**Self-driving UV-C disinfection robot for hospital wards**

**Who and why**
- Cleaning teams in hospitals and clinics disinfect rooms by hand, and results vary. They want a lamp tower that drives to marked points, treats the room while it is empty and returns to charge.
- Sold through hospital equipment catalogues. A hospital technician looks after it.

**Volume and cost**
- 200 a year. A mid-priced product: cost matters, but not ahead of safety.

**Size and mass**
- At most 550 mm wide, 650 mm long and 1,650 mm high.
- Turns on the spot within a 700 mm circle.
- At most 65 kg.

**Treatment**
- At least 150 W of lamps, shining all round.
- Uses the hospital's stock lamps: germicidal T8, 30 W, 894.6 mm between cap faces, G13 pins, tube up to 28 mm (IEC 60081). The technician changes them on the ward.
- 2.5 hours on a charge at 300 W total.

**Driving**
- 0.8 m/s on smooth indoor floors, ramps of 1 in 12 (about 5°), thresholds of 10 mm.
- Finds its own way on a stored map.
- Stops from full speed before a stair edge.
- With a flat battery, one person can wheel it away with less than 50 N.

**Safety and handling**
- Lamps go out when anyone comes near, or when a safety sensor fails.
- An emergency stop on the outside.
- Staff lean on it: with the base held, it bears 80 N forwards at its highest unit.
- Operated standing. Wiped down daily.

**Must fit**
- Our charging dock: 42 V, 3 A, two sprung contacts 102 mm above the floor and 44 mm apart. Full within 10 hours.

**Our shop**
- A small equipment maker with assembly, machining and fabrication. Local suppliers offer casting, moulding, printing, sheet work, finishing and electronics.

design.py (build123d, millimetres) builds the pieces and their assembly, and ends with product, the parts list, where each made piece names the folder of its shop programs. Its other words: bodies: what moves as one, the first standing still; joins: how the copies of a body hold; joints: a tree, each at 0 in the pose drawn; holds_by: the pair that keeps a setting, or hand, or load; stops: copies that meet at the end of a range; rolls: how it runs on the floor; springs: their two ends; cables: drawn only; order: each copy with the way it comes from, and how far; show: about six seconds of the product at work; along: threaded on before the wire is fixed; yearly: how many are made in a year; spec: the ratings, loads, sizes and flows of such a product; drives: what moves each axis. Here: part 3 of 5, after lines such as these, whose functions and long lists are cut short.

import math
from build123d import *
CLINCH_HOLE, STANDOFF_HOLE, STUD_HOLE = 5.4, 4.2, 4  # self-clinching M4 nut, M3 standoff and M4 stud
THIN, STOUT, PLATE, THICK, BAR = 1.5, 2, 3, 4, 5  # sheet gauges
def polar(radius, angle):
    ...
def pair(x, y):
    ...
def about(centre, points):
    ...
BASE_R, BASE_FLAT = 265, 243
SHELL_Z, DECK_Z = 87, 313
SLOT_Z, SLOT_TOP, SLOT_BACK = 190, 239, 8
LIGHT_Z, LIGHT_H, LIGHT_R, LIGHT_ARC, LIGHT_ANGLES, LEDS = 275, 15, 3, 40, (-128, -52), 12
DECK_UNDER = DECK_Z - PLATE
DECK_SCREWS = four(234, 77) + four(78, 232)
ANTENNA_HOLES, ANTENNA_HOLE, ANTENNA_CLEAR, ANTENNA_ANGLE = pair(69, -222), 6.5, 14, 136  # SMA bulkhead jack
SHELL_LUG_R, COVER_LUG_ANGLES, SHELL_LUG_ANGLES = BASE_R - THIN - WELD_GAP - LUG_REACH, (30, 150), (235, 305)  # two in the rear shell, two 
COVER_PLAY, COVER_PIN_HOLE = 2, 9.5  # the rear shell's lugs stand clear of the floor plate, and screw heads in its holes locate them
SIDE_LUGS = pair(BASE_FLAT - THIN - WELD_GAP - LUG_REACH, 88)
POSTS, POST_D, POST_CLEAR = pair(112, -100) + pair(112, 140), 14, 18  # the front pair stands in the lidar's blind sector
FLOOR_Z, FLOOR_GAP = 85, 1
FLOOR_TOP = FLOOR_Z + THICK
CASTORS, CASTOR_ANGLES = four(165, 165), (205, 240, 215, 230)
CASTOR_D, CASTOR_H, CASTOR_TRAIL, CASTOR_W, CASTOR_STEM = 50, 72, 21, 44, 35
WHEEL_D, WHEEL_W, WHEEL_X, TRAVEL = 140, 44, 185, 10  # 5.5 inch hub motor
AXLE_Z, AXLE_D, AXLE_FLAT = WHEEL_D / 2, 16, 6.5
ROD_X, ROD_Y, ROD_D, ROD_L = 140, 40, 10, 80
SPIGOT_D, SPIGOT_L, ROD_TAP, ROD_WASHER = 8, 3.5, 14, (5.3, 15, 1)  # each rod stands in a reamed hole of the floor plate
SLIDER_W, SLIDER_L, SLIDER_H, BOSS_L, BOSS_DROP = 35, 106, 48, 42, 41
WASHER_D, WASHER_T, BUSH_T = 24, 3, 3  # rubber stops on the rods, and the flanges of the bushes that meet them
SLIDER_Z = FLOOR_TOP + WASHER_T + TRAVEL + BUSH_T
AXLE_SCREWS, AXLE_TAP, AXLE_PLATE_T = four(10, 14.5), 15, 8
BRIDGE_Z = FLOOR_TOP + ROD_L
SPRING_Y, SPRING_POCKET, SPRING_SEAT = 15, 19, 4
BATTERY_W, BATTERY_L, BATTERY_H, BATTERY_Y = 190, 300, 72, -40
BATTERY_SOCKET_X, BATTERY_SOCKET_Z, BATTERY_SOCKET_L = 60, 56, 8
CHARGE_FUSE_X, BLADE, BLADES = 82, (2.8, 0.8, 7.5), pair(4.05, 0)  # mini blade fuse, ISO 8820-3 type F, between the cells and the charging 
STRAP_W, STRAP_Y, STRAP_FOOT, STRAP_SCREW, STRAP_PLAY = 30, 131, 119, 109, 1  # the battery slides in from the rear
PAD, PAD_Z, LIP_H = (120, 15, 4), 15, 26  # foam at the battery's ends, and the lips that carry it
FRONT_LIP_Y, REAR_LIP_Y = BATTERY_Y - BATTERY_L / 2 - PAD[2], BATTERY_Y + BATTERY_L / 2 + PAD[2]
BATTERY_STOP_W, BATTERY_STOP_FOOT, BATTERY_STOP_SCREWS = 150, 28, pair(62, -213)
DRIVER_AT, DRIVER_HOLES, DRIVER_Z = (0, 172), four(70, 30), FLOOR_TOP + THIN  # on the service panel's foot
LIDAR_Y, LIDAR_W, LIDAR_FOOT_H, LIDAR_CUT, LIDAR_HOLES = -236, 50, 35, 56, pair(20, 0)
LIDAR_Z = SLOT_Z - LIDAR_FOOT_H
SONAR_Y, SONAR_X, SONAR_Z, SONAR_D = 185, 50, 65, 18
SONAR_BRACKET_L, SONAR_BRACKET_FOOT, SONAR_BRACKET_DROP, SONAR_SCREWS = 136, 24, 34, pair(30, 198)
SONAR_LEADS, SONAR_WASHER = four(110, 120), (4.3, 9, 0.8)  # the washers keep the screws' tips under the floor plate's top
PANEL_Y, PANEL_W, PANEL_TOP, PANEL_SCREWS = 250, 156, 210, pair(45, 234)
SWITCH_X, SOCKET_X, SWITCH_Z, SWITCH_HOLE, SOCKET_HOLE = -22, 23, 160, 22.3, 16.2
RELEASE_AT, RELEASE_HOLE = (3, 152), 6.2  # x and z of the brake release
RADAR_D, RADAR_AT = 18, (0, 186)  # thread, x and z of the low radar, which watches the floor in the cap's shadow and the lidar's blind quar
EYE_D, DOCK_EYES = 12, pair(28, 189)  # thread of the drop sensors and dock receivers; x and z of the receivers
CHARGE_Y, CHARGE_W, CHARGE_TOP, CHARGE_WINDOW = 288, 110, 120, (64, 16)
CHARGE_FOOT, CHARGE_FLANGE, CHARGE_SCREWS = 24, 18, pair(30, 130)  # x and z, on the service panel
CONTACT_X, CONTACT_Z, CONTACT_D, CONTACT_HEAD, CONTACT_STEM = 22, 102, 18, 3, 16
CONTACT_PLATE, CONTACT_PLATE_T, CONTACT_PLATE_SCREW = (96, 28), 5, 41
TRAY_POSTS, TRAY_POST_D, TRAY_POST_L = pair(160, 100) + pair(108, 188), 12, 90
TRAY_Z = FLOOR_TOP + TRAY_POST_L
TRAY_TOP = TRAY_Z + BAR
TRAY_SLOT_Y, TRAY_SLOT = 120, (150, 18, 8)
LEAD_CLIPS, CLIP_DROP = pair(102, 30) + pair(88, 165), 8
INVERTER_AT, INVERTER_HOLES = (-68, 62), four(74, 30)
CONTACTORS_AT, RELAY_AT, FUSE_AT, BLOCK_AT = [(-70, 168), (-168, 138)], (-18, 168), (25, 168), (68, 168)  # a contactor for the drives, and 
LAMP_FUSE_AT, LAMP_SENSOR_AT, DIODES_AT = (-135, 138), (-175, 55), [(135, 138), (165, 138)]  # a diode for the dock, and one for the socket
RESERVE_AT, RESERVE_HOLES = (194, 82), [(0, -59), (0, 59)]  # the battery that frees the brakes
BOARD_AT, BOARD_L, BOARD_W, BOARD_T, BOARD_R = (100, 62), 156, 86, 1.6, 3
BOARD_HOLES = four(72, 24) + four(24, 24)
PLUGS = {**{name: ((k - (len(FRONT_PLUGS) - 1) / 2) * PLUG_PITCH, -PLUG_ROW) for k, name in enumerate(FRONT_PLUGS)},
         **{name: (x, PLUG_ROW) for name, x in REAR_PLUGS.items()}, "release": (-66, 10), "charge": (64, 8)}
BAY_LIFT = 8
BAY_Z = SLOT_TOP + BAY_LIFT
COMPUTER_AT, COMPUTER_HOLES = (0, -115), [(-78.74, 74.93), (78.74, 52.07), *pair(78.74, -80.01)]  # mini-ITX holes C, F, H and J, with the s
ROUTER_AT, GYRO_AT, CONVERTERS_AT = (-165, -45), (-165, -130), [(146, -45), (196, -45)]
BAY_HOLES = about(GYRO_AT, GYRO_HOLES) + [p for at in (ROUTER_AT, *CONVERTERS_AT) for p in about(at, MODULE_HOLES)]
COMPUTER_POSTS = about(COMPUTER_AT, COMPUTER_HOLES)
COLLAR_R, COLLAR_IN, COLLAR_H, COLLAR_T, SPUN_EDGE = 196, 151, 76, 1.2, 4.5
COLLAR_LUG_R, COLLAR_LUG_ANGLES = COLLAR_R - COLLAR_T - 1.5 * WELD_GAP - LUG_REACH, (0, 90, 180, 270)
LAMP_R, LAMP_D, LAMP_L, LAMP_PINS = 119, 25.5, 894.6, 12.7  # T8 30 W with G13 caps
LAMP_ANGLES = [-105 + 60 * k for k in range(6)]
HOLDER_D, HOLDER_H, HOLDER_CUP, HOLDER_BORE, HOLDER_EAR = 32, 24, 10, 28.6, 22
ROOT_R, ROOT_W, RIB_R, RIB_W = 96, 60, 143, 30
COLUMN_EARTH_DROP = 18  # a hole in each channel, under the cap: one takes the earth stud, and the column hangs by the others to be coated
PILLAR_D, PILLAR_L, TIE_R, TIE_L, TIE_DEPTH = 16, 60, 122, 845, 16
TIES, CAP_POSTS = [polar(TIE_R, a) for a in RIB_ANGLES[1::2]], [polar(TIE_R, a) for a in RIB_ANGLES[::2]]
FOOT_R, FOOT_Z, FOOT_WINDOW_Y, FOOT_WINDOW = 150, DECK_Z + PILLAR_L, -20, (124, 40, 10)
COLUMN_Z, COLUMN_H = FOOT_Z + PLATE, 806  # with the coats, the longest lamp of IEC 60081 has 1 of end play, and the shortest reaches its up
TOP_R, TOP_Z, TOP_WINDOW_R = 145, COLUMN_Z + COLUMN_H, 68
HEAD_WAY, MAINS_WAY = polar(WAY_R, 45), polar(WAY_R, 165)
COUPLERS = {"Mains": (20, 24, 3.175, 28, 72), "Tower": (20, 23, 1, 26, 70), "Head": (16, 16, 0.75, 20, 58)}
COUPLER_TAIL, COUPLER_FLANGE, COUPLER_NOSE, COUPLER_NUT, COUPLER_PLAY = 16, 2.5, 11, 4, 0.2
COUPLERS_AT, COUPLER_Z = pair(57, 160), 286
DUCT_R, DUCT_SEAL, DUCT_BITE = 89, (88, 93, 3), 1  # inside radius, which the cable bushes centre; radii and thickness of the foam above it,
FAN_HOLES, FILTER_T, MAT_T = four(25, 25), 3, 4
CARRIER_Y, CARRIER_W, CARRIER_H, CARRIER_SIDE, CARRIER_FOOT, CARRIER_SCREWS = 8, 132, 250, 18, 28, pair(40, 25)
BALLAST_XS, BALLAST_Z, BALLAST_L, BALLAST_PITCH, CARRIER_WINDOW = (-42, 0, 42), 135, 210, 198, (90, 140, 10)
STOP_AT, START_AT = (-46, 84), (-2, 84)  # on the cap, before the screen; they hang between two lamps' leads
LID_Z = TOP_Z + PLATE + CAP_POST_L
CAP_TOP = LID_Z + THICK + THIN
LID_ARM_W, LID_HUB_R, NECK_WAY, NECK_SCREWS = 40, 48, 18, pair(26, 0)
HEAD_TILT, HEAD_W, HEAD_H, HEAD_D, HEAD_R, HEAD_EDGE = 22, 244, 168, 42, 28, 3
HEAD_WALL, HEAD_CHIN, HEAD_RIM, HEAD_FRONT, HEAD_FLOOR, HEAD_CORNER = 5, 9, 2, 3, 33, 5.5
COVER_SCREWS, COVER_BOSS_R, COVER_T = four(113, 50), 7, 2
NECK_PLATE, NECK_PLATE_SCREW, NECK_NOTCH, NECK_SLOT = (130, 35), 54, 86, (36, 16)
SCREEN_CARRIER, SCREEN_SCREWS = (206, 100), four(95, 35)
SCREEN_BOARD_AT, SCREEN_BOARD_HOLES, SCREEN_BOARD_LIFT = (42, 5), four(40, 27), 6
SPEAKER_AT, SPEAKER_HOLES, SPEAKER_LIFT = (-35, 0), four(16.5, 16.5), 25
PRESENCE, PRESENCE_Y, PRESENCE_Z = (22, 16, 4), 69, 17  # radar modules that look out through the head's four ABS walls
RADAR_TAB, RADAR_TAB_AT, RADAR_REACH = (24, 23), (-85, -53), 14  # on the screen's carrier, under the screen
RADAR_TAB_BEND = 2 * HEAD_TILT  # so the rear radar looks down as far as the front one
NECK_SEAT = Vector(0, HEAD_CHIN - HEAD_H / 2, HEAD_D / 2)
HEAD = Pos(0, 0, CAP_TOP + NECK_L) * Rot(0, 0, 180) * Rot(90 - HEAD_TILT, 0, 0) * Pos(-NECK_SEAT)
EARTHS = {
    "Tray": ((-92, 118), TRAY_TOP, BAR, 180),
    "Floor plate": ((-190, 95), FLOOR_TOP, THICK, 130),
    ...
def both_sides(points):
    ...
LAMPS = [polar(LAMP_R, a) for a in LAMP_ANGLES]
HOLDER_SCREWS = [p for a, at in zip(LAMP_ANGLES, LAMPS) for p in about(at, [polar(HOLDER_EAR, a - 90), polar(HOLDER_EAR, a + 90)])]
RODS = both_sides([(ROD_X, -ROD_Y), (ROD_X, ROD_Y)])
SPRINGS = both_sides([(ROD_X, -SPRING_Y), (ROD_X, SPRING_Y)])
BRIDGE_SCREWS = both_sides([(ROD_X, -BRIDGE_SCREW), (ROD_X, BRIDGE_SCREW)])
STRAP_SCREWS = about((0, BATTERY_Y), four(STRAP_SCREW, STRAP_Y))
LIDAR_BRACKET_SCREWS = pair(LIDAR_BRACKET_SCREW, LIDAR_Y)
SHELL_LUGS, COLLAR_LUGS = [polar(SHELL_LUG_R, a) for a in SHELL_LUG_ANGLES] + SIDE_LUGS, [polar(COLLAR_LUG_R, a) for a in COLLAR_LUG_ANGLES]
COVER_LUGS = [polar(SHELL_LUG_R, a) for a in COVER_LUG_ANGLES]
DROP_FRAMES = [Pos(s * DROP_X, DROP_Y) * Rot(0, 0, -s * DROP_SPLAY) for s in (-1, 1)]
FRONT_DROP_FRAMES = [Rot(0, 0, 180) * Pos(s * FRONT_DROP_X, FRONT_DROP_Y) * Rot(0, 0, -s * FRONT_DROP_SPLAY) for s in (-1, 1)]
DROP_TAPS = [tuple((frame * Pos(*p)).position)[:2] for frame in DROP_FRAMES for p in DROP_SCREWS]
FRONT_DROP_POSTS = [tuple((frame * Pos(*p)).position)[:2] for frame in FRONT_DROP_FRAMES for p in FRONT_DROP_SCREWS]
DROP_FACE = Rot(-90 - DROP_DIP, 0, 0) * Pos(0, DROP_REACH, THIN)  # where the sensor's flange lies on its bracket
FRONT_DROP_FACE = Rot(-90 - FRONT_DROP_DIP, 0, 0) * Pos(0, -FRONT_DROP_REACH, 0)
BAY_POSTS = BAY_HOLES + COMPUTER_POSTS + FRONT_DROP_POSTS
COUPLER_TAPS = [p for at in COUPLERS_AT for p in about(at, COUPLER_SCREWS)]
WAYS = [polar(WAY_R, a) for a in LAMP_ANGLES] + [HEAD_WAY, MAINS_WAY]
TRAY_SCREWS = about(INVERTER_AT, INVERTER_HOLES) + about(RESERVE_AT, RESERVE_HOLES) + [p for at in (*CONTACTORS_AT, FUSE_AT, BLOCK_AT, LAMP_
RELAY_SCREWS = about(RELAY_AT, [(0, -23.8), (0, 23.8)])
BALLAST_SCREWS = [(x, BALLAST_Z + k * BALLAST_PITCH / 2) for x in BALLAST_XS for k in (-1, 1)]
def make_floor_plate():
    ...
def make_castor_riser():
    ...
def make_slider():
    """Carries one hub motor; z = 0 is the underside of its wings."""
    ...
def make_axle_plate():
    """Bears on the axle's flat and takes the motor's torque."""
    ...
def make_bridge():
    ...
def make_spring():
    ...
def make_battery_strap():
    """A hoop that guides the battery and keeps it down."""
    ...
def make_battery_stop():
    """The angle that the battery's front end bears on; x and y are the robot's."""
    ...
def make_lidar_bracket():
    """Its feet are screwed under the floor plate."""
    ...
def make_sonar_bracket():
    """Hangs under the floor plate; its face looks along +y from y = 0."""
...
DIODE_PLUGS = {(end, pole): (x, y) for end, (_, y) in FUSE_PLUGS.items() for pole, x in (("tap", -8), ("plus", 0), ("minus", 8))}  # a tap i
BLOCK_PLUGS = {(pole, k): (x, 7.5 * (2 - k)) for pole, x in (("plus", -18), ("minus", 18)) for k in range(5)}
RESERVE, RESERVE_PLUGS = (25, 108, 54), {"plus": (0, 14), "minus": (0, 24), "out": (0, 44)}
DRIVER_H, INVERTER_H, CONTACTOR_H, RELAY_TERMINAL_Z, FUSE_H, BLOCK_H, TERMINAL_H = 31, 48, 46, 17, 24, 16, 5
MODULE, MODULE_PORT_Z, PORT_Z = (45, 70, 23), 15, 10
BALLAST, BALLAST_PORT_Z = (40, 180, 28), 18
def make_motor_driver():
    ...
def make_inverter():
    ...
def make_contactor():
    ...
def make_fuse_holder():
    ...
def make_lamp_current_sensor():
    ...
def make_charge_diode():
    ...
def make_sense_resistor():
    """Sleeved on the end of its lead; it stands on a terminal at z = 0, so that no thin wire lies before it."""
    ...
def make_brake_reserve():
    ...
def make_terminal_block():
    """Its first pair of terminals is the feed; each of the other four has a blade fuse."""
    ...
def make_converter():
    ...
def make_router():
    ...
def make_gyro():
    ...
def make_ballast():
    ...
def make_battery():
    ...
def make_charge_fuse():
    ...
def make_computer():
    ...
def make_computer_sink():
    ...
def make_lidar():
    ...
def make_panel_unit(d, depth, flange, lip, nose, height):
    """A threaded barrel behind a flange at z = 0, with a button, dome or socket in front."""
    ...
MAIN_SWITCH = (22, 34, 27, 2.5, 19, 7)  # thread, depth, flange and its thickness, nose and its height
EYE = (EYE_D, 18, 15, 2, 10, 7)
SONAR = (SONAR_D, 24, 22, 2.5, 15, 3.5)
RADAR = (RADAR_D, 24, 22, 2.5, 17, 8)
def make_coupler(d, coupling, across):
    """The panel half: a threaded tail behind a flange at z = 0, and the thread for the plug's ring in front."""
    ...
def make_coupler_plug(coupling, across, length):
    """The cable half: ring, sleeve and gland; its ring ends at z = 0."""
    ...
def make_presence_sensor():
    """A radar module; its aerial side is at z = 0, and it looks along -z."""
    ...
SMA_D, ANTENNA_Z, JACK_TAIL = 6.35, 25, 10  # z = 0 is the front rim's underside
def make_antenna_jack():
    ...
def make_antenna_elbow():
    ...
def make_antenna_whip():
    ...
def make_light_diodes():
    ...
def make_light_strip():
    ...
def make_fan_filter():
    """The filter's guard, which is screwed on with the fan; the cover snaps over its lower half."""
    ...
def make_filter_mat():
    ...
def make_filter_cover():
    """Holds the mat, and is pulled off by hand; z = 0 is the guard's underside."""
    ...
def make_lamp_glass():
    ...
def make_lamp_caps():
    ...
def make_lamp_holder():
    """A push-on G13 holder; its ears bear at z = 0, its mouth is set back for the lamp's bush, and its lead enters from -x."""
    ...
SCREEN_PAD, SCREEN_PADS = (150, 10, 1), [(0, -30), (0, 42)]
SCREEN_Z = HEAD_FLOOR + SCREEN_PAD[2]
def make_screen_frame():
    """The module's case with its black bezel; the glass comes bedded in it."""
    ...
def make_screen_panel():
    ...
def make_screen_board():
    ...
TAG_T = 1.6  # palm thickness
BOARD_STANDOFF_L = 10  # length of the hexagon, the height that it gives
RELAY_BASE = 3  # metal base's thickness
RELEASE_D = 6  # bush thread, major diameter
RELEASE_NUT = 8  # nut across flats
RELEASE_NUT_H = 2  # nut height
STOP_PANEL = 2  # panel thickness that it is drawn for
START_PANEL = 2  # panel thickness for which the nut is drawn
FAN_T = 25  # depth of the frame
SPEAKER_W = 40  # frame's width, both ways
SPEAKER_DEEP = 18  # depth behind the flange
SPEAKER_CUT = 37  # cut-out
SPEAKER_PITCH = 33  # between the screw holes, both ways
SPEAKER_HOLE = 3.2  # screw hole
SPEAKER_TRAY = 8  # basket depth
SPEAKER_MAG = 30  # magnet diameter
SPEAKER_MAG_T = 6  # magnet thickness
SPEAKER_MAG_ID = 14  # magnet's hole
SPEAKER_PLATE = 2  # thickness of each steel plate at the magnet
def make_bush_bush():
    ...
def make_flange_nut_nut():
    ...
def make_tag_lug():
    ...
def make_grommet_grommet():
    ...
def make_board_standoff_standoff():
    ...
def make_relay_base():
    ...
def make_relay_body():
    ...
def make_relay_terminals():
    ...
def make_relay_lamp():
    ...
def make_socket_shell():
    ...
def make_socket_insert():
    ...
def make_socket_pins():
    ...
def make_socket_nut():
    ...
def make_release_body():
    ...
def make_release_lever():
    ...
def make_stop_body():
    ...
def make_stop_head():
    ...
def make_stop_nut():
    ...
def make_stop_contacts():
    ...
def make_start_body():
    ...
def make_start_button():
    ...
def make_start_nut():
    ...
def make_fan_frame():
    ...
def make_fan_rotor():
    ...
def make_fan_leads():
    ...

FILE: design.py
def make_speaker_frame():
    a, b = SPEAKER_CUT / 2 - 1.5, min(SPEAKER_MAG / 2 + 3, SPEAKER_CUT / 2 - 2)
    with BuildPart() as frame:
        with BuildSketch(Plane.XZ):  # 0.8 mm sheet, pressed to a bowl
            with BuildLine():
                Polyline((0, -SPEAKER_TRAY), (b, -SPEAKER_TRAY), (a + 0.9, 0), (a + 0.9, 0.8), (a, 0.8), (b - 0.9, -SPEAKER_TRAY + 0.8), (0, -SPEAKER_TRAY + 0.8), close=True)
            make_face()
        revolve(axis=Axis.Z)
        with PolarLocations((a + b) / 2, 4):
            with Locations((0, 0, -SPEAKER_TRAY * 0.48)):
                Box(12, SPEAKER_CUT * 0.42, SPEAKER_TRAY * 0.5, mode=Mode.SUBTRACT)  # windows behind the cone
        with BuildSketch():
            with BuildSketch(mode=Mode.PRIVATE) as rounds:
                Circle(SPEAKER_W / 2)
                with GridLocations(SPEAKER_PITCH, SPEAKER_PITCH, 2, 2):
                    Circle(SPEAKER_HOLE)
            make_hull(rounds.sketch.edges())
            Circle(a, mode=Mode.SUBTRACT)
            with GridLocations(SPEAKER_PITCH, SPEAKER_PITCH, 2, 2):
                Circle(SPEAKER_HOLE / 2, mode=Mode.SUBTRACT)
        extrude(amount=0.8)
        with Locations((0, 0, -SPEAKER_TRAY), (0, 0, -SPEAKER_TRAY - SPEAKER_PLATE - SPEAKER_MAG_T)):
            Cylinder(SPEAKER_MAG / 2 - 1, SPEAKER_PLATE, align=(Align.CENTER, Align.CENTER, Align.MAX))
        with Locations((0, 0, -SPEAKER_TRAY)):
            Cylinder(SPEAKER_MAG_ID / 2 - 2, SPEAKER_DEEP - SPEAKER_TRAY, align=(Align.CENTER, Align.CENTER, Align.MAX))  # the pole
    return frame.part


def make_speaker_magnet():
    with BuildPart() as magnet:
        with Locations((0, 0, -SPEAKER_TRAY - SPEAKER_PLATE)):
            Cylinder(SPEAKER_MAG / 2, SPEAKER_MAG_T, align=(Align.CENTER, Align.CENTER, Align.MAX))
            Cylinder(SPEAKER_MAG_ID / 2, SPEAKER_MAG_T, align=(Align.CENTER, Align.CENTER, Align.MAX), mode=Mode.SUBTRACT)
        chamfer(magnet.edges().filter_by(GeomType.CIRCLE), 0.5)
    return magnet.part


def make_speaker_cone():
    a, c, low, roll = SPEAKER_CUT / 2 - 1.5, SPEAKER_MAG_ID / 2 - 1.4, -SPEAKER_TRAY + 2.5, 0.08 * SPEAKER_W
    with BuildPart() as cone:
        with BuildSketch(Plane.XZ):  # edge, half-round roll, cone and dust cap: one curve drawn twice, 0.4 mm apart
            with BuildLine():
                for z in (0.8, 1.2):
                    Line((a + 1.5, z), (a - 0.5, z))
                    ThreePointArc((a - 0.5, z), (a - 0.5 - roll / 2, z + 0.35 * roll), (a - 0.5 - roll, z))
                    Line((a - 0.5 - roll, z), (c, low + z))
                    ThreePointArc((c, low + z), (c / 2, low + z + 0.26 * c), (0, low + z + 0.35 * c))
                Line((a + 1.5, 0.8), (a + 1.5, 1.2))
                Line((0, low + 0.35 * c + 0.8), (0, low + 0.35 * c + 1.2))
            make_face()
        revolve(axis=Axis.Z)
        with BuildSketch(Plane.XY.offset(0.8)):  # the card ring that holds the edge down
            Circle(SPEAKER_W / 2 - 0.5)
            Circle(a + 0.5, mode=Mode.SUBTRACT)
            with GridLocations(SPEAKER_PITCH, SPEAKER_PITCH, 2, 2):
                Circle(SPEAKER_HOLE, mode=Mode.SUBTRACT)
        extrude(amount=1.2)
    return cone.part


def make_speaker_terminals():
    inner = SPEAKER_MAG / 2 - 0.9
    long = min(SPEAKER_CUT / 2 - 0.8, SPEAKER_MAG / 2 + 8) - inner  # so that the tags pass the cut-out
    with BuildPart() as terminals:
        with Locations((0, -inner, -SPEAKER_TRAY)):
            Box(10, 2.8, 1, align=(Align.CENTER, Align.MAX, Align.MAX))  # fibre board under the bowl's floor
        with Locations((-3, -inner, -SPEAKER_TRAY - 1), (3, -inner, -SPEAKER_TRAY - 1)):
            Box(2.4, long, 0.5, align=(Align.CENTER, Align.MAX, Align.MAX))
    return terminals.part


# ---------------------------------------------------------------- places

FLIP, TO_REAR, TO_FRONT = Rot(180, 0, 0), Rot(-90, 0, 0), Rot(90, 0, 0)
SIDES = [Rot(0, 0, 0), Rot(0, 0, 180)]  # the robot's left, +x, and its right; also rear and front


def on(points, z, frame=Location()):
    return [frame * Pos(x, y, z) for x, y in points]


def under(points, z, frame=Location()):
    return [place * FLIP for place in on(points, z, frame)]


def round_at(radius, angles, z):
    return [Rot(0, 0, a) * Pos(radius, 0, z) for a in angles]


def behind(places, depth):
    return [place * Pos(0, 0, -depth) for place in places]


CASTOR_PLACES = [Pos(x, y, CASTOR_H) * Rot(0, 0, a) for (x, y), a in zip(CASTORS, CASTOR_ANGLES)]
MOTOR_PLACES = [side * Pos(WHEEL_X, 0, AXLE_Z) for side in SIDES]
GUIDE_PLACES = [side * Pos(ROD_X, 0, 0) for side in SIDES]
AXLE_PLATE_Z = AXLE_Z - AXLE_FLAT - AXLE_PLATE_T
STRAP_PLACES = [Pos(0, BATTERY_Y, FLOOR_TOP) * side * Pos(0, STRAP_Y, 0) for side in SIDES]
SONAR_PLACES = [side * Pos(x, SONAR_Y, z) * TO_REAR for side in SIDES for x, z in pair(SONAR_X, SONAR_Z)]
DROP_BRACKET_PLACES = [Pos(0, 0, FLOOR_Z) * frame for frame in DROP_FRAMES]
FRONT_DROP_PLACES = [Pos(0, 0, BAY_Z) * frame for frame in FRONT_DROP_FRAMES]
DROP_PLACES = [place * DROP_FACE for place in DROP_BRACKET_PLACES] + [place * FRONT_DROP_FACE for place in FRONT_DROP_PLACES]
PANEL_FACE = Pos(0, PANEL_Y, 0) * TO_FRONT  # its x and y are the robot's x and z
DOCK_PLACES = [Pos(x, PANEL_Y, z) * TO_REAR for x, z in DOCK_EYES]
PRESENCE_PLACES = [HEAD * place for place in (  # they look to the front, the rear, the left and the right
    Pos(0, PRESENCE_Y, COVER_T), Pos(*RADAR_TAB_AT, HEAD_FLOOR) * Rot(RADAR_TAB_BEND, 0, 0) * Pos(0, -RADAR_REACH, PRESENCE[2]) * FLIP,
    *[Pos(s * (HEAD_W / 2 - HEAD_WALL), 0, PRESENCE_Z) * Rot(0, -90 * s, 90) for s in (-1, 1)])]
SWITCH_PLACE, SOCKET_PLACE = Pos(SWITCH_X, PANEL_Y, SWITCH_Z) * TO_REAR, Pos(SOCKET_X, PANEL_Y - THIN, SWITCH_Z) * TO_REAR
RADAR_PLACE, RELEASE_PLACE = Pos(RADAR_AT[0], PANEL_Y, RADAR_AT[1]) * TO_REAR, Pos(RELEASE_AT[0], PANEL_Y - THIN, RELEASE_AT[1]) * TO_REAR
SOCKET_Y, SOCKET_Z = BATTERY_Y + BATTERY_L / 2 + BATTERY_SOCKET_L, FLOOR_TOP + BATTERY_SOCKET_Z
SENSE_TAPS = [about(DIODES_AT[k], [DIODE_PLUGS[end, "tap"]])[0] for k, end in ((0, "in"), (1, "in"), (0, "out"))]  # dock, socket and pack
SENSE_PLACES = on(SENSE_TAPS, TRAY_TOP + FUSE_H + TERMINAL_H)
RELAY_PLACE = Pos(*RELAY_AT, TRAY_TOP) * Rot(0, 0, 90)
FAN_PLACE = Pos(0, 0, DECK_UNDER) * FLIP * Rot(0, 0, 90)  # it draws air in at the wheels, and blows it through the duct, up the column and out under the cap
FILTER_Z = DECK_UNDER - FAN_T - FILTER_T
COUPLER_PLACES = dict(zip(COUPLERS, [place * TO_REAR for place in on(COUPLERS_AT, COUPLER_Z)] + under([HEAD_WAY], TOP_Z)))  # the head's plug hangs in the column, and is reached through the top plate's window
EARTH_PLACES = {name: Pos(*at, z) * Rot(0, 0, angle) * (FLIP if t < 0 else Location()) for name, (at, z, t, angle) in EARTHS.items()}
EARTH_PLACES["Reflector"] = Rot(0, 0, LAMP_ANGLES[0]) * Pos(ROOT_R - THIN, 0, TOP_Z - COLUMN_EARTH_DROP) * Rot(0, -90, 180)  # inside the column, with its tag downward
EARTH_SHEETS = {**{name: abs(earth[2]) for name, earth in EARTHS.items()}, "Reflector": THIN}
DRIVER_STUDS = about(DRIVER_AT, DRIVER_HOLES)
CHARGE_FACE = Pos(0, CHARGE_Y, CONTACT_Z) * TO_REAR
BOARD_Z = TRAY_TOP + BOARD_STANDOFF_L
RING_Z = DECK_UNDER - BAR
JACK_PLACE = Pos(*ANTENNA_HOLES[0], RING_Z) * Rot(0, 0, ANTENNA_ANGLE)
LIGHT_PLACES = round_at(0, LIGHT_ANGLES, LIGHT_Z)
CARRIER_FACE = Pos(0, CARRIER_Y, COLUMN_Z) * TO_FRONT
LAMP_PLACES = round_at(LAMP_R, LAMP_ANGLES, DECK_UNDER - HOLDER_CUP)
SCREEN_BOARD_POSTS, SPEAKER_POSTS = about(SCREEN_BOARD_AT, SCREEN_BOARD_HOLES), about(SPEAKER_AT, SPEAKER_HOLES)
SCREEN_BOARD_PLACE = HEAD * Pos(*SCREEN_BOARD_AT, HEAD_FLOOR - SCREEN_BOARD_LIFT) * FLIP
SPEAKER_PLACE = HEAD * Pos(*SPEAKER_AT, HEAD_FLOOR - SPEAKER_LIFT) * FLIP
NECK_PLATE_PLACE = HEAD * Pos(NECK_SEAT) * TO_REAR


def each(places, piece):
    return [place * piece for place in places]


if __name__ == "__main__":
    m3x6, m4x6, m4x8, m5x10, m5x12 = (make_button_screw(*size) for size in ((3, 6), (4, 6), (4, 8), (5, 10), (5, 12)))
    lug, holder, clinch_nut, stud, flange_nut = make_lug(), make_lamp_holder(), make_clinch_nut(), make_stud(), make_flange_nut_nut()
    couplers = {name: make_coupler(d, coupling, across) for name, (d, coupling, _, across, _) in COUPLERS.items()}
    coupler_nuts = {name: make_nut(d, d + 4, COUPLER_NUT) for name, (d, *_) in COUPLERS.items()}
    coupler_plugs = {name: make_coupler_plug(coupling, across, length) for name, (_, coupling, _, across, length) in COUPLERS.items()}
    assembly = Compound(children=[
        Pos(0, 0, FLOOR_Z) * make_floor_plate(),  # Floor plate-1
        *each(CASTOR_PLACES, make_castor_stem()),  # Castor stem
        *each(CASTOR_PLACES, make_castor_fork()),  # Castor fork
        *each(CASTOR_PLACES, make_castor_hub()),  # Castor hub
        *each(CASTOR_PLACES, make_castor_tyres()),  # Castor tyres
        *each(on(CASTORS, CASTOR_H), make_castor_riser()),  # Castor riser
        *each(on(CASTORS, FLOOR_TOP), make_ring(10.5, 20, 2)),  # Castor washer
        *each(on(CASTORS, FLOOR_TOP + 2), make_lock_nut(10, 16, 8.4, 11.4)),  # Castor nut

        *each(MOTOR_PLACES, make_motor_stator()),  # Motor stator
        *each(MOTOR_PLACES, make_motor_rotor()),  # Motor rotor
        *each(MOTOR_PLACES, make_motor_brake()),  # Motor brake
        *each(MOTOR_PLACES, make_motor_brake_lining()),  # Motor brake lining
        *each(MOTOR_PLACES, make_motor_magnets()),  # Motor magnets
        *each(MOTOR_PLACES, make_motor_bearings()),  # Motor bearings
        *each(MOTOR_PLACES, make_motor_tyre()),  # Tyre
        *each(behind(GUIDE_PLACES, -SLIDER_Z), make_slider()),  # Slider
        *each(under(RODS, SLIDER_Z) + on(RODS, SLIDER_Z + SLIDER_H), make_bush_bush()),  # Slider bush
        *each(behind(GUIDE_PLACES, -AXLE_PLATE_Z), make_axle_plate()),  # Axle plate
        *each([p for guide in GUIDE_PLACES for p in under(AXLE_SCREWS, AXLE_PLATE_Z, guide)], make_cap_screw(5, 16)),  # Axle screw
        *each(on(RODS, FLOOR_TOP), make_guide_rod()),  # Guide rod
        *each(under(RODS, FLOOR_Z), make_ring(*ROD_WASHER)),  # Rod washer
        *each(under(RODS, FLOOR_Z - ROD_WASHER[2]) + on(RODS, BRIDGE_Z + PLATE), m5x12),  # Rod screw
        *each(on(RODS, FLOOR_TOP) + under(RODS, BRIDGE_Z), make_ring(ROD_D + 0.5, WASHER_D, WASHER_T)),  # Stop washer
        *each(on(SPRINGS, SLIDER_Z + SPRING_SEAT), make_spring()),  # Spring
        *each(behind(GUIDE_PLACES, -FLOOR_TOP), make_bridge()),  # Bridge
        *each(on(BRIDGE_SCREWS, FLOOR_TOP + PLATE), make_cap_screw(4, 8)),  # Bridge screw
        *each([side * Pos(0, SONAR_Y, FLOOR_Z) for side in SIDES], make_sonar_bracket()),  # Sonar bracket
        *each(SONAR_PLACES, make_panel_unit(*SONAR)),  # Sonar
        *each(behind(SONAR_PLACES, STOUT + 4), make_nut(SONAR_D, 22, 4)),  # Sonar nut
        *each(under(both_sides(SONAR_SCREWS), FLOOR_Z - STOUT), make_ring(*SONAR_WASHER)),  # Sonar washer
        *each(under(both_sides(SONAR_SCREWS), FLOOR_Z - STOUT - SONAR_WASHER[2]), m4x6),  # Sonar screw
        *each(DROP_BRACKET_PLACES, make_drop_sensor_bracket()),  # Drop sensor bracket
        *each(FRONT_DROP_PLACES, make_front_drop_bracket()),  # Front drop bracket
        *each(DROP_PLACES, make_panel_unit(*EYE)),  # Drop sensor
        *each(behind(DROP_PLACES, THIN + 3), make_nut(EYE_D, 15, 3)),  # Drop sensor nut
        *each(under(DROP_TAPS, FLOOR_Z - THIN), m4x6),  # Drop sensor screw
        *each(on(FRONT_DROP_POSTS, BAY_Z + THIN), m3x6),  # Front drop screw
        *each(on(SONAR_LEADS, FLOOR_TOP), make_cable_bush(THICK)),  # Floor bush
        Pos(*DRIVER_AT, DRIVER_Z) * make_motor_driver(),  # Motor driver-1
        *each(on(DRIVER_STUDS, FLOOR_TOP), stud),  # Driver stud
        *each(on(DRIVER_STUDS, DRIVER_Z + FLANGE_T), flange_nut),  # Driver nut
        Pos(0, BATTERY_Y, FLOOR_TOP) * make_battery(),  # Battery-1
        Pos(CHARGE_FUSE_X, SOCKET_Y, SOCKET_Z) * TO_REAR * make_charge_fuse(),  # Charge fuse-1
        *each(STRAP_PLACES, make_battery_strap()),  # Battery strap
        Pos(0, 0, FLOOR_TOP) * make_battery_stop(),  # Battery stop-1
        *each([Pos(0, FRONT_LIP_Y, FLOOR_TOP + PAD_Z) * TO_REAR, Pos(0, REAR_LIP_Y, FLOOR_TOP + PAD_Z) * TO_FRONT], make_foam_pad(PAD)),  # Foam pad
        *each(on(STRAP_SCREWS + BATTERY_STOP_SCREWS, FLOOR_TOP + STOUT), m4x6),  # Strap screw
        Pos(0, LIDAR_Y, FLOOR_Z - THIN) * make_lidar_bracket(),  # Lidar bracket-1
        Pos(0, LIDAR_Y, LIDAR_Z) * make_lidar(),  # Lidar-1
        *each(under(about((0, LIDAR_Y), LIDAR_HOLES), LIDAR_Z - THIN), m3x6),  # Lidar screw
        *each(under(LIDAR_BRACKET_SCREWS, FLOOR_Z - THIN), m4x6),  # Lidar bracket screw
        Pos(0, PANEL_Y, FLOOR_TOP) * make_service_panel(),  # Service panel-1
        *each(on(PANEL_SCREWS, FLOOR_TOP + THIN), m4x6),  # Panel screw
        *each([Pos(x, PANEL_Y, z) * TO_REAR for x, z in pair(CONTACT_X, CONTACT_Z)], make_grommet_grommet()),  # Grommet
        SWITCH_PLACE * make_panel_unit(*MAIN_SWITCH),  # Main switch-1
        SWITCH_PLACE * Pos(0, 0, -THIN - 4) * make_nut(22, 25, 4),  # Main switch nut-1
        SOCKET_PLACE * make_socket_shell(),  # Charge socket-1
        SOCKET_PLACE * make_socket_insert(),  # Charge socket insert-1
        SOCKET_PLACE * make_socket_pins(),  # Charge socket pins-1
        SOCKET_PLACE * Pos(0, 0, THIN - 2) * make_socket_nut(),  # Charge socket nut-1
        *each(DOCK_PLACES, make_panel_unit(*EYE)),  # Dock receiver
        *each(behind(DOCK_PLACES, THIN + 3), make_nut(EYE_D, 15, 3)),  # Dock receiver nut
        RADAR_PLACE * make_panel_unit(*RADAR),  # Low presence sensor-1
        RADAR_PLACE * Pos(0, 0, -THIN - 4) * make_nut(RADAR_D, 22, 4),  # Low presence sensor nut-1
        RELEASE_PLACE * make_release_body(),  # Brake release switch-1
        RELEASE_PLACE * make_release_lever(),  # Brake release toggle-1
        RELEASE_PLACE * Pos(0, 0, THIN) * make_nut(RELEASE_D, RELEASE_NUT, RELEASE_NUT_H),  # Brake release nut-1
        Pos(0, CHARGE_Y, FLOOR_Z) * make_charge_bracket(),  # Charge bracket-1
        *each(under(pair(CONTACT_PLATE_SCREW, 0), -STOUT, CHARGE_FACE) + on(CHARGE_SCREWS, THIN, PANEL_FACE), clinch_nut),  # Charge clinch nut
        CHARGE_FACE * make_contact_plate(),  # Contact plate-1
        *each(on(pair(CONTACT_PLATE_SCREW, 0), CONTACT_PLATE_T, CHARGE_FACE), make_button_screw(4, 10)),  # Contact plate screw
        *each(on(pair(CONTACT_X, 0), CONTACT_PLATE_T, CHARGE_FACE), make_charge_contact()),  # Charge contact
        *each(under(pair(CONTACT_X, 0), 0, CHARGE_FACE), make_ring(5.3, 10, 1)),  # Contact washer
        *each(under(pair(CONTACT_X, 0), -1, CHARGE_FACE), make_lock_nut(5, 8, 4.7, 6.2)),  # Contact nut
        *each(under(CHARGE_SCREWS, -STOUT, PANEL_FACE), m4x6),  # Charge bracket screw
        *each(on(TRAY_POSTS, FLOOR_TOP), make_tray_post()),  # Tray post
        *each(under(TRAY_POSTS, FLOOR_Z) + on(TRAY_POSTS, TRAY_TOP), m5x12),  # Tray post screw
        Pos(0, 0, TRAY_Z) * make_tray(),  # Tray-1
        Pos(0, TRAY_SLOT_Y, TRAY_TOP) * make_edge_trim(*TRAY_SLOT, BAR),  # Tray trim-1
        *each(on(LEAD_CLIPS, TRAY_Z), make_lead_clip()),  # Lead clip
        Pos(*INVERTER_AT, TRAY_TOP) * make_inverter(),  # Inverter-1
        *each(on(CONTACTORS_AT, TRAY_TOP), make_contactor()),  # Contactor
        RELAY_PLACE * make_relay_base(),  # Lamp relay base-1
        RELAY_PLACE * make_relay_body(),  # Lamp relay body-1
        RELAY_PLACE * make_relay_terminals(),  # Lamp relay terminals-1
        RELAY_PLACE * make_relay_lamp(),  # Lamp relay indicator-1
        Pos(*FUSE_AT, TRAY_TOP) * make_fuse_holder(),  # Fuse holder-1
        Pos(*LAMP_FUSE_AT, TRAY_TOP) * make_fuse_holder(),  # Lamp fuse holder-1
        Pos(*LAMP_SENSOR_AT, TRAY_TOP) * make_lamp_current_sensor(),  # Lamp current sensor-1
        *each(on(DIODES_AT, TRAY_TOP), make_charge_diode()),  # Charge diode
        *each(SENSE_PLACES, make_sense_resistor()),  # Sense resistor
        Pos(*RESERVE_AT, TRAY_TOP) * make_brake_reserve(),  # Brake reserve-1
        Pos(*BLOCK_AT, TRAY_TOP) * make_terminal_block(),  # Terminal block-1
        *each(on(TRAY_SCREWS, TRAY_TOP + FLANGE_T) + on(RELAY_SCREWS, TRAY_TOP + RELAY_BASE), m4x8),  # Tray screw
        *each(on(about(BOARD_AT, BOARD_HOLES), TRAY_TOP), make_board_standoff_standoff()),  # Board standoff
        Pos(*BOARD_AT, BOARD_Z) * make_control_board(),  # Control board-1
        *each(on(about(BOARD_AT, BOARD_HOLES), BOARD_Z + BOARD_T), m3x6),  # Board screw
        Location() * make_rear_shell(),  # Rear shell-1
        Location() * make_front_shell(),  # Front shell-1
        Location() * make_light_band(),  # Light band-1
        *each([Plane.YZ.offset(x).location for x in (-BASE_FLAT, BASE_FLAT - THIN)], make_side_plate()),  # Side plate
        Pos(0, 0, SLOT_Z) * make_slot_floor(),  # Slot floor-1
        Pos(0, 0, SLOT_TOP) * make_slot_ceiling(),  # Slot ceiling-1
        Pos(0, 0, RING_Z) * make_front_rim(),  # Front rim-1
        Pos(0, 0, RING_Z) * make_rear_rim(),  # Rear rim-1
        *each(round_at(SHELL_LUG_R, COVER_LUG_ANGLES, FLOOR_TOP + COVER_PLAY) + round_at(SHELL_LUG_R, SHELL_LUG_ANGLES, FLOOR_TOP)
              + [place * side for place, side in zip(on(SIDE_LUGS, FLOOR_TOP), SIDES[::-1])] + round_at(COLLAR_LUG_R, COLLAR_LUG_ANGLES, DECK_Z), lug),  # Lug
        *each(under(SHELL_LUGS, FLOOR_Z) + under(COLLAR_LUGS, DECK_UNDER), m5x10),  # Lug screw
        *each(under(COVER_LUGS, FLOOR_TOP + COVER_PLAY), make_cap_screw(5, 8)),  # Cover pin
        *each(LIGHT_PLACES, make_light_lens()),  # Light lens
        *each(LIGHT_PLACES, make_light_strip()),  # Light strip
        *each(LIGHT_PLACES, make_light_diodes()),  # Light strip LEDs
        *each(on(BAY_POSTS, SLOT_TOP), make_ring(3, STANDOFF_HOLE, BAY_LIFT)),  # Bay standoff
        *each(on(COMPUTER_POSTS, BAY_Z + BOARD_T), m3x6),  # Computer screw
        Pos(*COMPUTER_AT, BAY_Z) * make_computer(),  # Computer-1
        Pos(*COMPUTER_AT, BAY_Z) * make_computer_sink(),  # Computer heat sink-1
        Pos(*GYRO_AT, BAY_Z) * make_gyro(),  # Gyro-1
        Pos(*ROUTER_AT, BAY_Z) * make_router(),  # Router-1
        *each(on(CONVERTERS_AT, BAY_Z), make_converter()),  # Converter
        *each(on(BAY_HOLES, BAY_Z + FLANGE_T), m3x6),  # Bay screw
        JACK_PLACE * make_antenna_jack(),  # Antenna jack-1
        JACK_PLACE * Pos(0, 0, BAR) * make_nut(SMA_D, 8, 2),  # Antenna jack nut-1
        JACK_PLACE * make_antenna_elbow(),  # Antenna elbow-1
        JACK_PLACE * make_antenna_whip(),  # Antenna whip-1
        Pos(0, 0, DECK_UNDER) * make_deck(),  # Deck-1
        *each(on(DECK_SCREWS, DECK_Z), m5x10),  # Deck screw
        *each(on(POSTS, FLOOR_TOP), make_deck_post()),  # Deck post
        *each(on(POSTS, DECK_Z) + under(POSTS, FLOOR_Z), make_cap_screw(6, 16)),  # Deck post screw
        Pos(*STOP_AT, CAP_TOP) * make_stop_body(),  # Stop button body-1
        Pos(*STOP_AT, CAP_TOP) * make_stop_head(),  # Stop button head-1
        Pos(*STOP_AT, CAP_TOP - THIN + STOP_PANEL) * make_stop_nut(),  # Stop button nut-1
        Pos(*STOP_AT, CAP_TOP) * make_stop_contacts(),  # Stop button contacts-1
        Pos(*START_AT, CAP_TOP) * make_start_body(),  # Start button body-1
        Pos(*START_AT, CAP_TOP) * make_start_button(),  # Start button-1
        Pos(*START_AT, CAP_TOP - THIN + START_PANEL) * make_start_nut(),  # Start button nut-1
        *each(on(WAYS, DECK_Z) + on([HEAD_WAY], COLUMN_Z), make_cable_bush(PLATE)),  # Cable bush
        *each(on(COUPLERS_AT, DECK_UNDER), make_coupler_bracket()),  # Coupler bracket
        *each(under(COUPLER_TAPS, DECK_UNDER - STOUT), m3x6),  # Coupler bracket screw
        COUPLER_PLACES["Mains"] * couplers["Mains"],  # Mains coupler-1
        COUPLER_PLACES["Mains"] * Pos(0, 0, -STOUT - COUPLER_NUT) * coupler_nuts["Mains"],  # Mains coupler nut-1
        COUPLER_PLACES["Mains"] * Pos(0, 0, COUPLER_FLANGE) * coupler_plugs["Mains"],  # Mains coupler plug-1
        COUPLER_PLACES["Tower"] * couplers["Tower"],  # Tower coupler-1
        COUPLER_PLACES["Tower"] * Pos(0, 0, -STOUT - COUPLER_NUT) * coupler_nuts["Tower"],  # Tower coupler nut-1
        COUPLER_PLACES["Tower"] * Pos(0, 0, COUPLER_FLANGE) * coupler_plugs["Tower"],  # Tower coupler plug-1
        COUPLER_PLACES["Head"] * couplers["Head"],  # Head coupler-1
        COUPLER_PLACES["Head"] * Pos(0, 0, -PLATE - COUPLER_NUT) * coupler_nuts["Head"],  # Head coupler nut-1
        COUPLER_PLACES["Head"] * Pos(0, 0, COUPLER_FLANGE) * coupler_plugs["Head"],  # Head coupler plug-1
        *each([place * Pos(0, 0, -EARTH_SHEETS[name]) for name, place in EARTH_PLACES.items()], stud),  # Earth stud
        *each(EARTH_PLACES.values(), make_tag_lug()),  # Earth tag
        *each(behind(EARTH_PLACES.values(), -TAG_T), Rot(0, 0, 30) * make_lock_nut(4, 7, 3.2, 5)),  # Earth nut
        Pos(0, 0, FILTER_Z) * make_fan_filter(),  # Fan filter-1
        Pos(0, 0, FILTER_Z) * make_filter_mat(),  # Filter mat-1
        Pos(0, 0, FILTER_Z) * make_filter_cover(),  # Filter cover-1
        FAN_PLACE * make_fan_frame(),  # Fan frame-1
        FAN_PLACE * make_fan_rotor(),  # Fan rotor-1
        FAN_PLACE * make_fan_leads(),  # Fan leads-1
        *each(on(FAN_HOLES, DECK_Z), clinch_nut),  # Fan clinch nut
        *each(under(FAN_HOLES, FILTER_Z), make_button_screw(4, 35)),  # Fan screw
        Pos(0, 0, DECK_Z + COLLAR_H) * make_collar(),  # Collar-1
        *each(on(TIES, DECK_Z), make_pillar()),  # Pillar
        *each(under(TIES, DECK_UNDER), make_cap_screw(8, 16)),  # Pillar screw
        Pos(0, 0, DECK_Z) * make_duct(),  # Duct-1
        Pos(0, 0, FOOT_Z - DUCT_SEAL[2]) * make_ring(2 * DUCT_SEAL[0], 2 * DUCT_SEAL[1], DUCT_SEAL[2]),  # Duct seal-1
        Pos(0, 0, FOOT_Z) * make_foot_plate(),  # Foot plate-1
        Pos(0, FOOT_WINDOW_Y, COLUMN_Z) * make_edge_trim(*FOOT_WINDOW, PLATE),  # Foot trim-1
        *each(under(CARRIER_SCREWS, FOOT_Z), clinch_nut),  # Carrier clinch nut
        *each(on(LAMPS, COLUMN_Z) + on(LAMPS, DECK_Z), make_lamp_bush()),  # Lamp bush
        Pos(0, CARRIER_Y, COLUMN_Z) * make_ballast_carrier(),  # Ballast carrier-1
        *each(on(CARRIER_SCREWS, COLUMN_Z + STOUT), m4x8),  # Carrier screw
        *each(under(BALLAST_SCREWS, -STOUT, CARRIER_FACE), clinch_nut),  # Ballast clinch nut
        *each(on([(x, BALLAST_Z) for x in BALLAST_XS], 0, CARRIER_FACE), make_ballast()),  # Ballast
        *each(on(BALLAST_SCREWS, FLANGE_T, CARRIER_FACE), m4x8),  # Ballast screw
        *each(round_at(0, LAMP_ANGLES, COLUMN_Z), make_reflector()),  # Reflector
        Pos(0, 0, TOP_Z) * make_top_plate(),  # Top plate-1
        *each(on(TIES, FOOT_Z - TIE_DEPTH + TIE_L), make_tie_rod()),  # Tie rod
        *each(on(TIES, TOP_Z + PLATE), make_ring(8.4, 16, 1.6)),  # Tie washer
        *each(on(TIES, TOP_Z + PLATE + 1.6), make_lock_nut(8, 13, 6.8, 9.2)),  # Tie nut
        *each(LAMP_PLACES, make_lamp_glass()),  # UV lamp
        *each(LAMP_PLACES, make_lamp_caps()),  # UV lamp caps
        *each([p * FLIP for p in round_at(LAMP_R, LAMP_ANGLES, DECK_UNDER)] + round_at(LAMP_R, LAMP_ANGLES, TOP_Z + PLATE), holder),  # Lamp holder
        *each(under(HOLDER_SCREWS, DECK_UNDER - PLATE) + on(HOLDER_SCREWS, TOP_Z + 2 * PLATE), m3x6),  # Holder screw
        *each(on(CAP_POSTS, TOP_Z + PLATE), make_cap_post()),  # Cap post
        *each(under(CAP_POSTS, TOP_Z) + on(CAP_POSTS, CAP_TOP), m5x12),  # Cap screw
        Pos(0, 0, LID_Z) * make_lid_plate(),  # Lid plate-1
        Pos(0, 0, LID_Z) * FLIP * make_cable_bush(THICK),  # Lid bush-1
        Pos(0, 0, CAP_TOP) * make_cap(),  # Cap-1
        Pos(0, 0, CAP_TOP) * make_neck(),  # Neck-1
        Pos(0, 0, CAP_TOP) * make_neck_plug(),  # Neck plug-1
        NECK_PLATE_PLACE * make_neck_plate(),  # Neck plate-1
        *each(under(NECK_SCREWS, LID_Z), m5x12),  # Neck screw
        *each(under(pair(NECK_PLATE_SCREW, 0), -HEAD_CHIN, NECK_PLATE_PLACE), make_button_screw(5, 16)),  # Chin screw
        HEAD * make_head_shell(),  # Head shell-1
        *each(under(COVER_SCREWS, COVER_T, HEAD), make_insert(4, 8)),  # Cover insert
        *each(under(SCREEN_SCREWS, HEAD_FLOOR, HEAD), make_insert(3, 5)),  # Screen insert
        HEAD * Pos(0, 0, SCREEN_Z) * make_screen_frame(),  # Touchscreen frame-1
        HEAD * Pos(0, 0, SCREEN_Z) * make_screen_panel(),  # Touchscreen panel-1
        *each(on(SCREEN_PADS, HEAD_FLOOR, HEAD), make_foam_pad(SCREEN_PAD)),  # Screen pad
        HEAD * Pos(0, 0, HEAD_FLOOR - THIN) * make_screen_carrier(),  # Screen carrier-1
        *each(under(SCREEN_BOARD_POSTS, HEAD_FLOOR, HEAD), make_ring(3, STANDOFF_HOLE, SCREEN_BOARD_LIFT)),  # Screen board standoff
        *each(under(SPEAKER_POSTS, HEAD_FLOOR, HEAD), make_ring(3, STANDOFF_HOLE, SPEAKER_LIFT)),  # Speaker standoff
        SCREEN_BOARD_PLACE * make_screen_board(),  # Screen board-1
        SPEAKER_PLACE * make_speaker_frame(),  # Speaker frame-1
        SPEAKER_PLACE * make_speaker_magnet(),  # Speaker magnet-1
        SPEAKER_PLACE * make_speaker_cone(),  # Speaker cone-1
        SPEAKER_PLACE * make_speaker_terminals(),  # Speaker terminals-1
        *each(under(SCREEN_SCREWS, HEAD_FLOOR - THIN, HEAD) + on(SCREEN_BOARD_HOLES, BOARD_T, SCREEN_BOARD_PLACE) + on(SPEAKER_HOLES, 0.8, SPEAKER_PLACE), m3x6),  # Head screw
        *each(PRESENCE_PLACES, make_presence_sensor()),  # Presence sensor
        HEAD * make_head_cover(),  # Head cover-1
        *each(under(COVER_SCREWS, 0, HEAD), m4x8),  # Cover screw
    ])


# ---------------------------------------------------------------- product

WHITE = "#e4e6e0 paint"
STEEL, SHEET, TURNED = "mild steel S235", "steel DC01", "free-cutting steel 11SMnPb30"
MOTOR = "brushless hub servo motor 5.5 inch, 36 V 150 W, 4.7 N m, with spring-applied brake 3 N m (coil 24 V 8 W), Hall sensors, 1024 line encoder and tyre"
CASTOR = f"twin-wheel swivel castor 50, steel fork, M10 x {CASTOR_STEM} stem, 60 kg"
STOP = "emergency stop button 16 mm, 30 mm head, twist release, 2 NC"
LAMP = "germicidal UV-C tube T8 G13, 30 W, 894.6 long"
STRIP = "self-adhesive LED strip 12 V 2 W, blue, 12 LEDs in a silicone channel"
COMPUTER = "fanless mini-ITX x86 computer 12 V 20 W"
TOUCHSCREEN = "7 inch touchscreen display module 1024 x 600, 3 W"
FAN = "axial fan 60 x 60 x 25, 12 V 2 W, 38 m3/h"
ANTENNA = "right-angle SMA antenna, 100 long"

START = "panel push button 19 mm, momentary, flush, 5 A"
SOCKET = "GX aviation connector, 16 mm panel socket, 2 pins, 125 V, 7 A"
SOLID_STATE = "solid state relay 10 A, 24 to 380 V AC, control 3 to 32 V DC"
SPEAKER = "full-range loudspeaker 40 x 40 x 18, 4 ohm, 3 W"
JACK = "SMA bulkhead jack with pigtail and nut"
RELEASE = "miniature toggle switch M6, 4 poles, on-on, 28 V DC 5 A, with nut"
TRACKER = "60 GHz tracking radar for mobile robots, 12 V 1 W, 120 degrees, 6 m, RS-485 with range, bearing and speed of each target, input for its own motion, closed alarm contact"
PANEL_UNITS = {  # bought name, material, finish, grams, thread, pitch, threaded length, height of the nut
    "Sonar": ("ultrasonic distance sensor M18, 5 V, with nut", "ABS", "black plastic", 14, SONAR_D, 1, 20, 4),
    "Drop sensor": ("laser time-of-flight distance sensor M12, 5 V, 1 m, beam 3 degrees, 100 readings a second, with nut", "ABS", "black plastic", 5, EYE_D, 1, 14, 3),
    "Dock receiver": ("infrared beacon receiver M12, 5 V, 38 kHz, with nut", "ABS", "black plastic", 5, EYE_D, 1, 14, 3),
    "Main switch": ("latching main switch 22 mm, 48 V DC 30 A, with nut", "PA6", "black plastic", 30, 22, 1, 12, 4),
    "Low presence sensor": (f"{TRACKER}, M18 with nut", "ABS", "black plastic", 16, RADAR_D, 1, 20, 4),
}
COUPLER_UNITS = {  # kind, grams of the panel half and of the plug; the half that is fed has the sleeves, the other the pins
    "Mains": ("keyed circular connector RD24, 3 poles and leading earth, 250 V 10 A", 18, 35),
    "Tower": ("keyed circular connector M23, 19 poles, 63 V 8 A", 22, 45),
    "Head": ("keyed circular connector M16, 18 poles and earth, 60 V 3 A", 10, 20),
}


def made(name, material, finish, **more):
    return {name: {"folder": name.lower().replace(" ", "_"), "material": material, "finish": finish, **more}}


def unit(bought, material, finish, grams, **more):
    return {"bought": bought, "material": material, "finish": finish, "grams": grams, **more}


def standard(bought, *names, **more):
    return {name: {"bought": bought, **more} for name in names}


def thread(male, d, pitch, start, end, at=(0, 0)):
    return {"male": male, "d": d, "pitch": pitch, "from": [*at, start], "to": [*at, end]}


def with_nut(name, bought, material, finish, grams, d, pitch, length, nut):
    return {name: unit(bought, material, finish, grams, threads=[thread(True, d, pitch, 0, -length)]),
            f"{name} nut": unit(bought, "PA6", "black plastic", round(d * nut / 60, 1), threads=[thread(False, d, pitch, 0, nut)])}


def coupler_parts(name, kind, grams, plug_grams):
    d, coupling, pitch = COUPLERS[name][:3]
    parts = with_nut(f"{name} coupler", f"{kind}, panel half with nut", "PA6", "black plastic", grams, d, 1, 12, COUPLER_NUT)
    parts[f"{name} coupler"]["threads"].append(thread(True, coupling, pitch, COUPLER_FLANGE, COUPLER_NOSE))
    return {**parts, f"{name} coupler plug": unit(f"{kind}, cable half with gland", "PA6", "black plastic", plug_grams, threads=[thread(False, coupling, pitch, 0, COUPLER_NOSE - COUPLER_FLANGE + 1)])}


def n(name, *span):
    """Names of copies: n("Lug") is the first, n("Lug", 4) the first four, n("Lug", 5, 8) the fifth to the eighth."""
    first, last = {0: (1, 1), 1: (1, *span), 2: span}[len(span)]
    return [f"{name}-{k}" for k in range(first, last + 1)]


def nth(k, *names):
    return [f"{name}-{k}" for name in names]


def point(frame, *at):
    return list((frame * Pos(*at)).position)


def way(frame, *direction):
    return list(Vector(point(frame, *direction)) - frame.position)


def put(copies, come_from, travel):
    return {"put": copies, "from": come_from, "travel": travel}


def aside(name, first, steps):
    return {"group": name, "steps": [{"put": first}, *steps]}


def group(name, first, steps, come_from, travel):
    """Builds a group aside on its first copies, then puts it in."""
    return [aside(name, first, steps), put([f"@{name}"], come_from, travel)]


def joined(copies, to, how):
    return [[copy, to, how] for copy in copies]


def cable(d, colour, *corners, starts_on="frame"):
    """A cable along straight runs between corners, bent at 3.2 diameters."""
    corners = [Vector(*p) for p in corners]
    runs = [(b - a).normalized() for a, b in zip(corners, corners[1:])]
    through = [(corners[0], runs[0])]
    for corner, before, after in zip(corners[1:], runs, runs[1:]):
        leg = 3.2 * d * math.tan(math.radians(before.get_angle(after)) / 2)
        through += [(corner - before * leg, before), (corner + after * leg, after)]
    through.append((corners[-1], runs[-1]))
    return {"d": d, "finish": f"{colour} plastic", "through": [[starts_on if k < 3 else "frame", list(p), list(v)] for k, (p, v) in enumerate(through)]}


def up_to(z, *points):
    return [(p[0], p[1], z) for p in points]


def arch(d, colour, start, end, z, *by):
    """A cable that leaves one terminal upright, crosses at height z and enters the other."""
    return cable(d, colour, start, *up_to(z, start, *by, end), end)


def terminals(at, z, plugs):
    return {name: (at[0] + x, at[1] + y, z) for name, (x, y) in plugs.items()}


DRIVER = terminals(DRIVER_AT, DRIVER_Z + DRIVER_H + TERMINAL_H, DRIVER_PLUGS)
INVERTER = terminals(INVERTER_AT, TRAY_TOP + INVERTER_H + TERMINAL_H, INVERTER_PLUGS)
CONTACTOR, LAMP_CONTACTOR = (terminals(at, TRAY_TOP + CONTACTOR_H + TERMINAL_H, CONTACTOR_PLUGS) for at in CONTACTORS_AT)
RELAY = terminals(RELAY_AT, TRAY_TOP + RELAY_TERMINAL_Z, RELAY_PLUGS)
FUSE, LAMP_FUSE = (terminals(at, TRAY_TOP + FUSE_H + TERMINAL_H, FUSE_PLUGS) for at in (FUSE_AT, LAMP_FUSE_AT))
LAMP_SENSOR = terminals(LAMP_SENSOR_AT, TRAY_TOP + FUSE_H + TERMINAL_H, SENSOR_PLUGS)
DOCK_DIODE, SOCKET_DIODE = (terminals(at, TRAY_TOP + FUSE_H + TERMINAL_H, DIODE_PLUGS) for at in DIODES_AT)
BLOCK = terminals(BLOCK_AT, TRAY_TOP + BLOCK_H + TERMINAL_H, BLOCK_PLUGS)
BRAKE_RESERVE = terminals(RESERVE_AT, TRAY_TOP + RESERVE[2] + TERMINAL_H, RESERVE_PLUGS)
BOARD = terminals(BOARD_AT, BOARD_Z + BOARD_T, PLUGS)
LOW, HIGH = TRAY_Z - CLIP_DROP, 260  # heights of the cable runs: under the tray, and the highest that leaves the filter its way out
BEHIND_TRAY, LOOP_Y, BEHIND_PLUGS, OVER_BAY = 212, 128, 246, 277
MOTOR_LOOP = [(0, AXLE_Z), (0, 102), (-50, 128), (-50, LOW), (60, LOW)]  # y and z of each motor's lead beside the battery: the loop takes up the slider's travel
LIDAR_LOOP_X, LIDAR_LOOP_YS = -100, (-175, -135)
PORT_Y, PORT_LEVEL, MODULE_Y, MODULE_Z = COMPUTER_AT[1] + 85, BAY_Z + PORT_Z, CONVERTERS_AT[0][1] + MODULE[1] / 2, BAY_Z + MODULE_PORT_Z
BALLAST_Y, BALLAST_LOW, BALLAST_HIGH = CARRIER_Y - BALLAST_PORT_Z, COLUMN_Z + BALLAST_Z - BALLAST[1] / 2, COLUMN_Z + BALLAST_Z + BALLAST[1] / 2
LAMP_LEAD_XS = [BALLAST_XS[k] + x for k, x in ((1, -12), (2, -12), (2, 12), (1, 12), (0, 12), (0, -12))]
UNDER_FOOT, LOOP_Z, OVER_TOP = FOOT_Z - 16, TOP_Z - 200, TOP_Z + 30
POLES = (("plus", "red"), ("minus", "black"))
HEAD_CORES = {"supply": (-2.6, -1.8), "data": (1.6, -1.8), "presence": (-1.2, 2.6), "buttons": (2.6, 2.6),  # side by side in the bushes and the head coupler
              "earth": (5.4, 0), "stop": (0, -5), "start": (-5.2, 0)}  # in the head coupler only
TOWER_CORES = {**HEAD_CORES, "fan": (2, 2.6), "buttons": (5.2, 0.8)}
MAINS_CORES = {"brown": (1.5, 1), "blue": (-1.5, 1), "green": (0, -1.6)}
CORES = {"Mains": MAINS_CORES, "Tower": TOWER_CORES, "Head": HEAD_CORES}


def through_tray(x, top):
    return [(x, TRAY_SLOT_Y, LOW), (x, TRAY_SLOT_Y, top)]


def behind_tray(x, z, top):
    return [(x, BEHIND_TRAY, z), (x, BEHIND_TRAY, top)]


def service_loop(start, x, top, y=LOOP_Y):
    """A lead of the service panel lies in a U under the tray, which unrolls as the panel is drawn out."""
    return [start, (start[0], y, start[2]), (x, y, start[2]), *behind_tray(x, start[2], top)]


def from_lidar(x):
    """A lead of the lidar lies in a U over the battery, which lets the lidar hang under the floor plate to be unplugged."""
    near, far = LIDAR_LOOP_YS[0] + x, LIDAR_LOOP_YS[1] - x
    return up_to(LOW, (x, LIDAR_Y + LIDAR_W / 2), (x, near), (LIDAR_LOOP_X + x, near), (LIDAR_LOOP_X + x, far), (x, far))


def down_to(terminal, z):
    return [*up_to(z, terminal), terminal]


def pin(plug, dx):
    return BOARD[plug][0] + dx, *BOARD[plug][1:]


def port(x, reach):
    """The last run of a cable into one of the computer's sockets."""
    return [(x, PORT_Y + reach, PORT_LEVEL), (x, PORT_Y, PORT_LEVEL)]


def from_driver(name, x, top):
    """It runs back over the driver, and so is long enough for the panel's whole way."""
    return [DRIVER[name], *up_to(SOCKET_Z - 3, DRIVER[name]), *behind_tray(x, SOCKET_Z - 3, top)]


def coupler_tail(name, core):
    return point(COUPLER_PLACES[name], *CORES[name][core], -COUPLER_TAIL)


def plug_gland(name, core):
    return point(COUPLER_PLACES[name], *CORES[name][core], COUPLER_FLANGE + COUPLERS[name][4])


def to_plug(name, core, z):
    """The last runs of a lead of the base: at height z to the rear, up, and into a plug under the deck. The bow lets the plug be drawn."""
    x, _, top = end = plug_gland(name, core)
    return [(x, BEHIND_PLUGS, z), (x, BEHIND_PLUGS, top), end]


def from_mains(core, z):
    """From the mains coupler between the lamp holders to the deck's bush, and up to height z."""
    start, bush = coupler_tail("Mains", core), about(MAINS_WAY, [MAINS_CORES[core]])[0]
    return [start, (start[0], 50, start[2]), (*bush, start[2]), (*bush, z)]


def up_the_column(core):
    """From the tower coupler through both bushes and the top plate's window, and from above into the head coupler."""
    start, (bush, window) = coupler_tail("Tower", core), (about(at, [HEAD_CORES[core]])[0] for at in (HEAD_WAY, polar(56, 28)))
    return [start, (*bush, start[2]), (*bush, LOOP_Z - 200), (*window, LOOP_Z - 50), (*window, OVER_TOP), *down_to(coupler_tail("Head", core), OVER_TOP)]


def under_the_cap(core):
    """From the head's plug down into a loop that lets the cap be lifted 250 and unplugged."""
    return down_to(plug_gland("Head", core), LOOP_Z)[::-1]
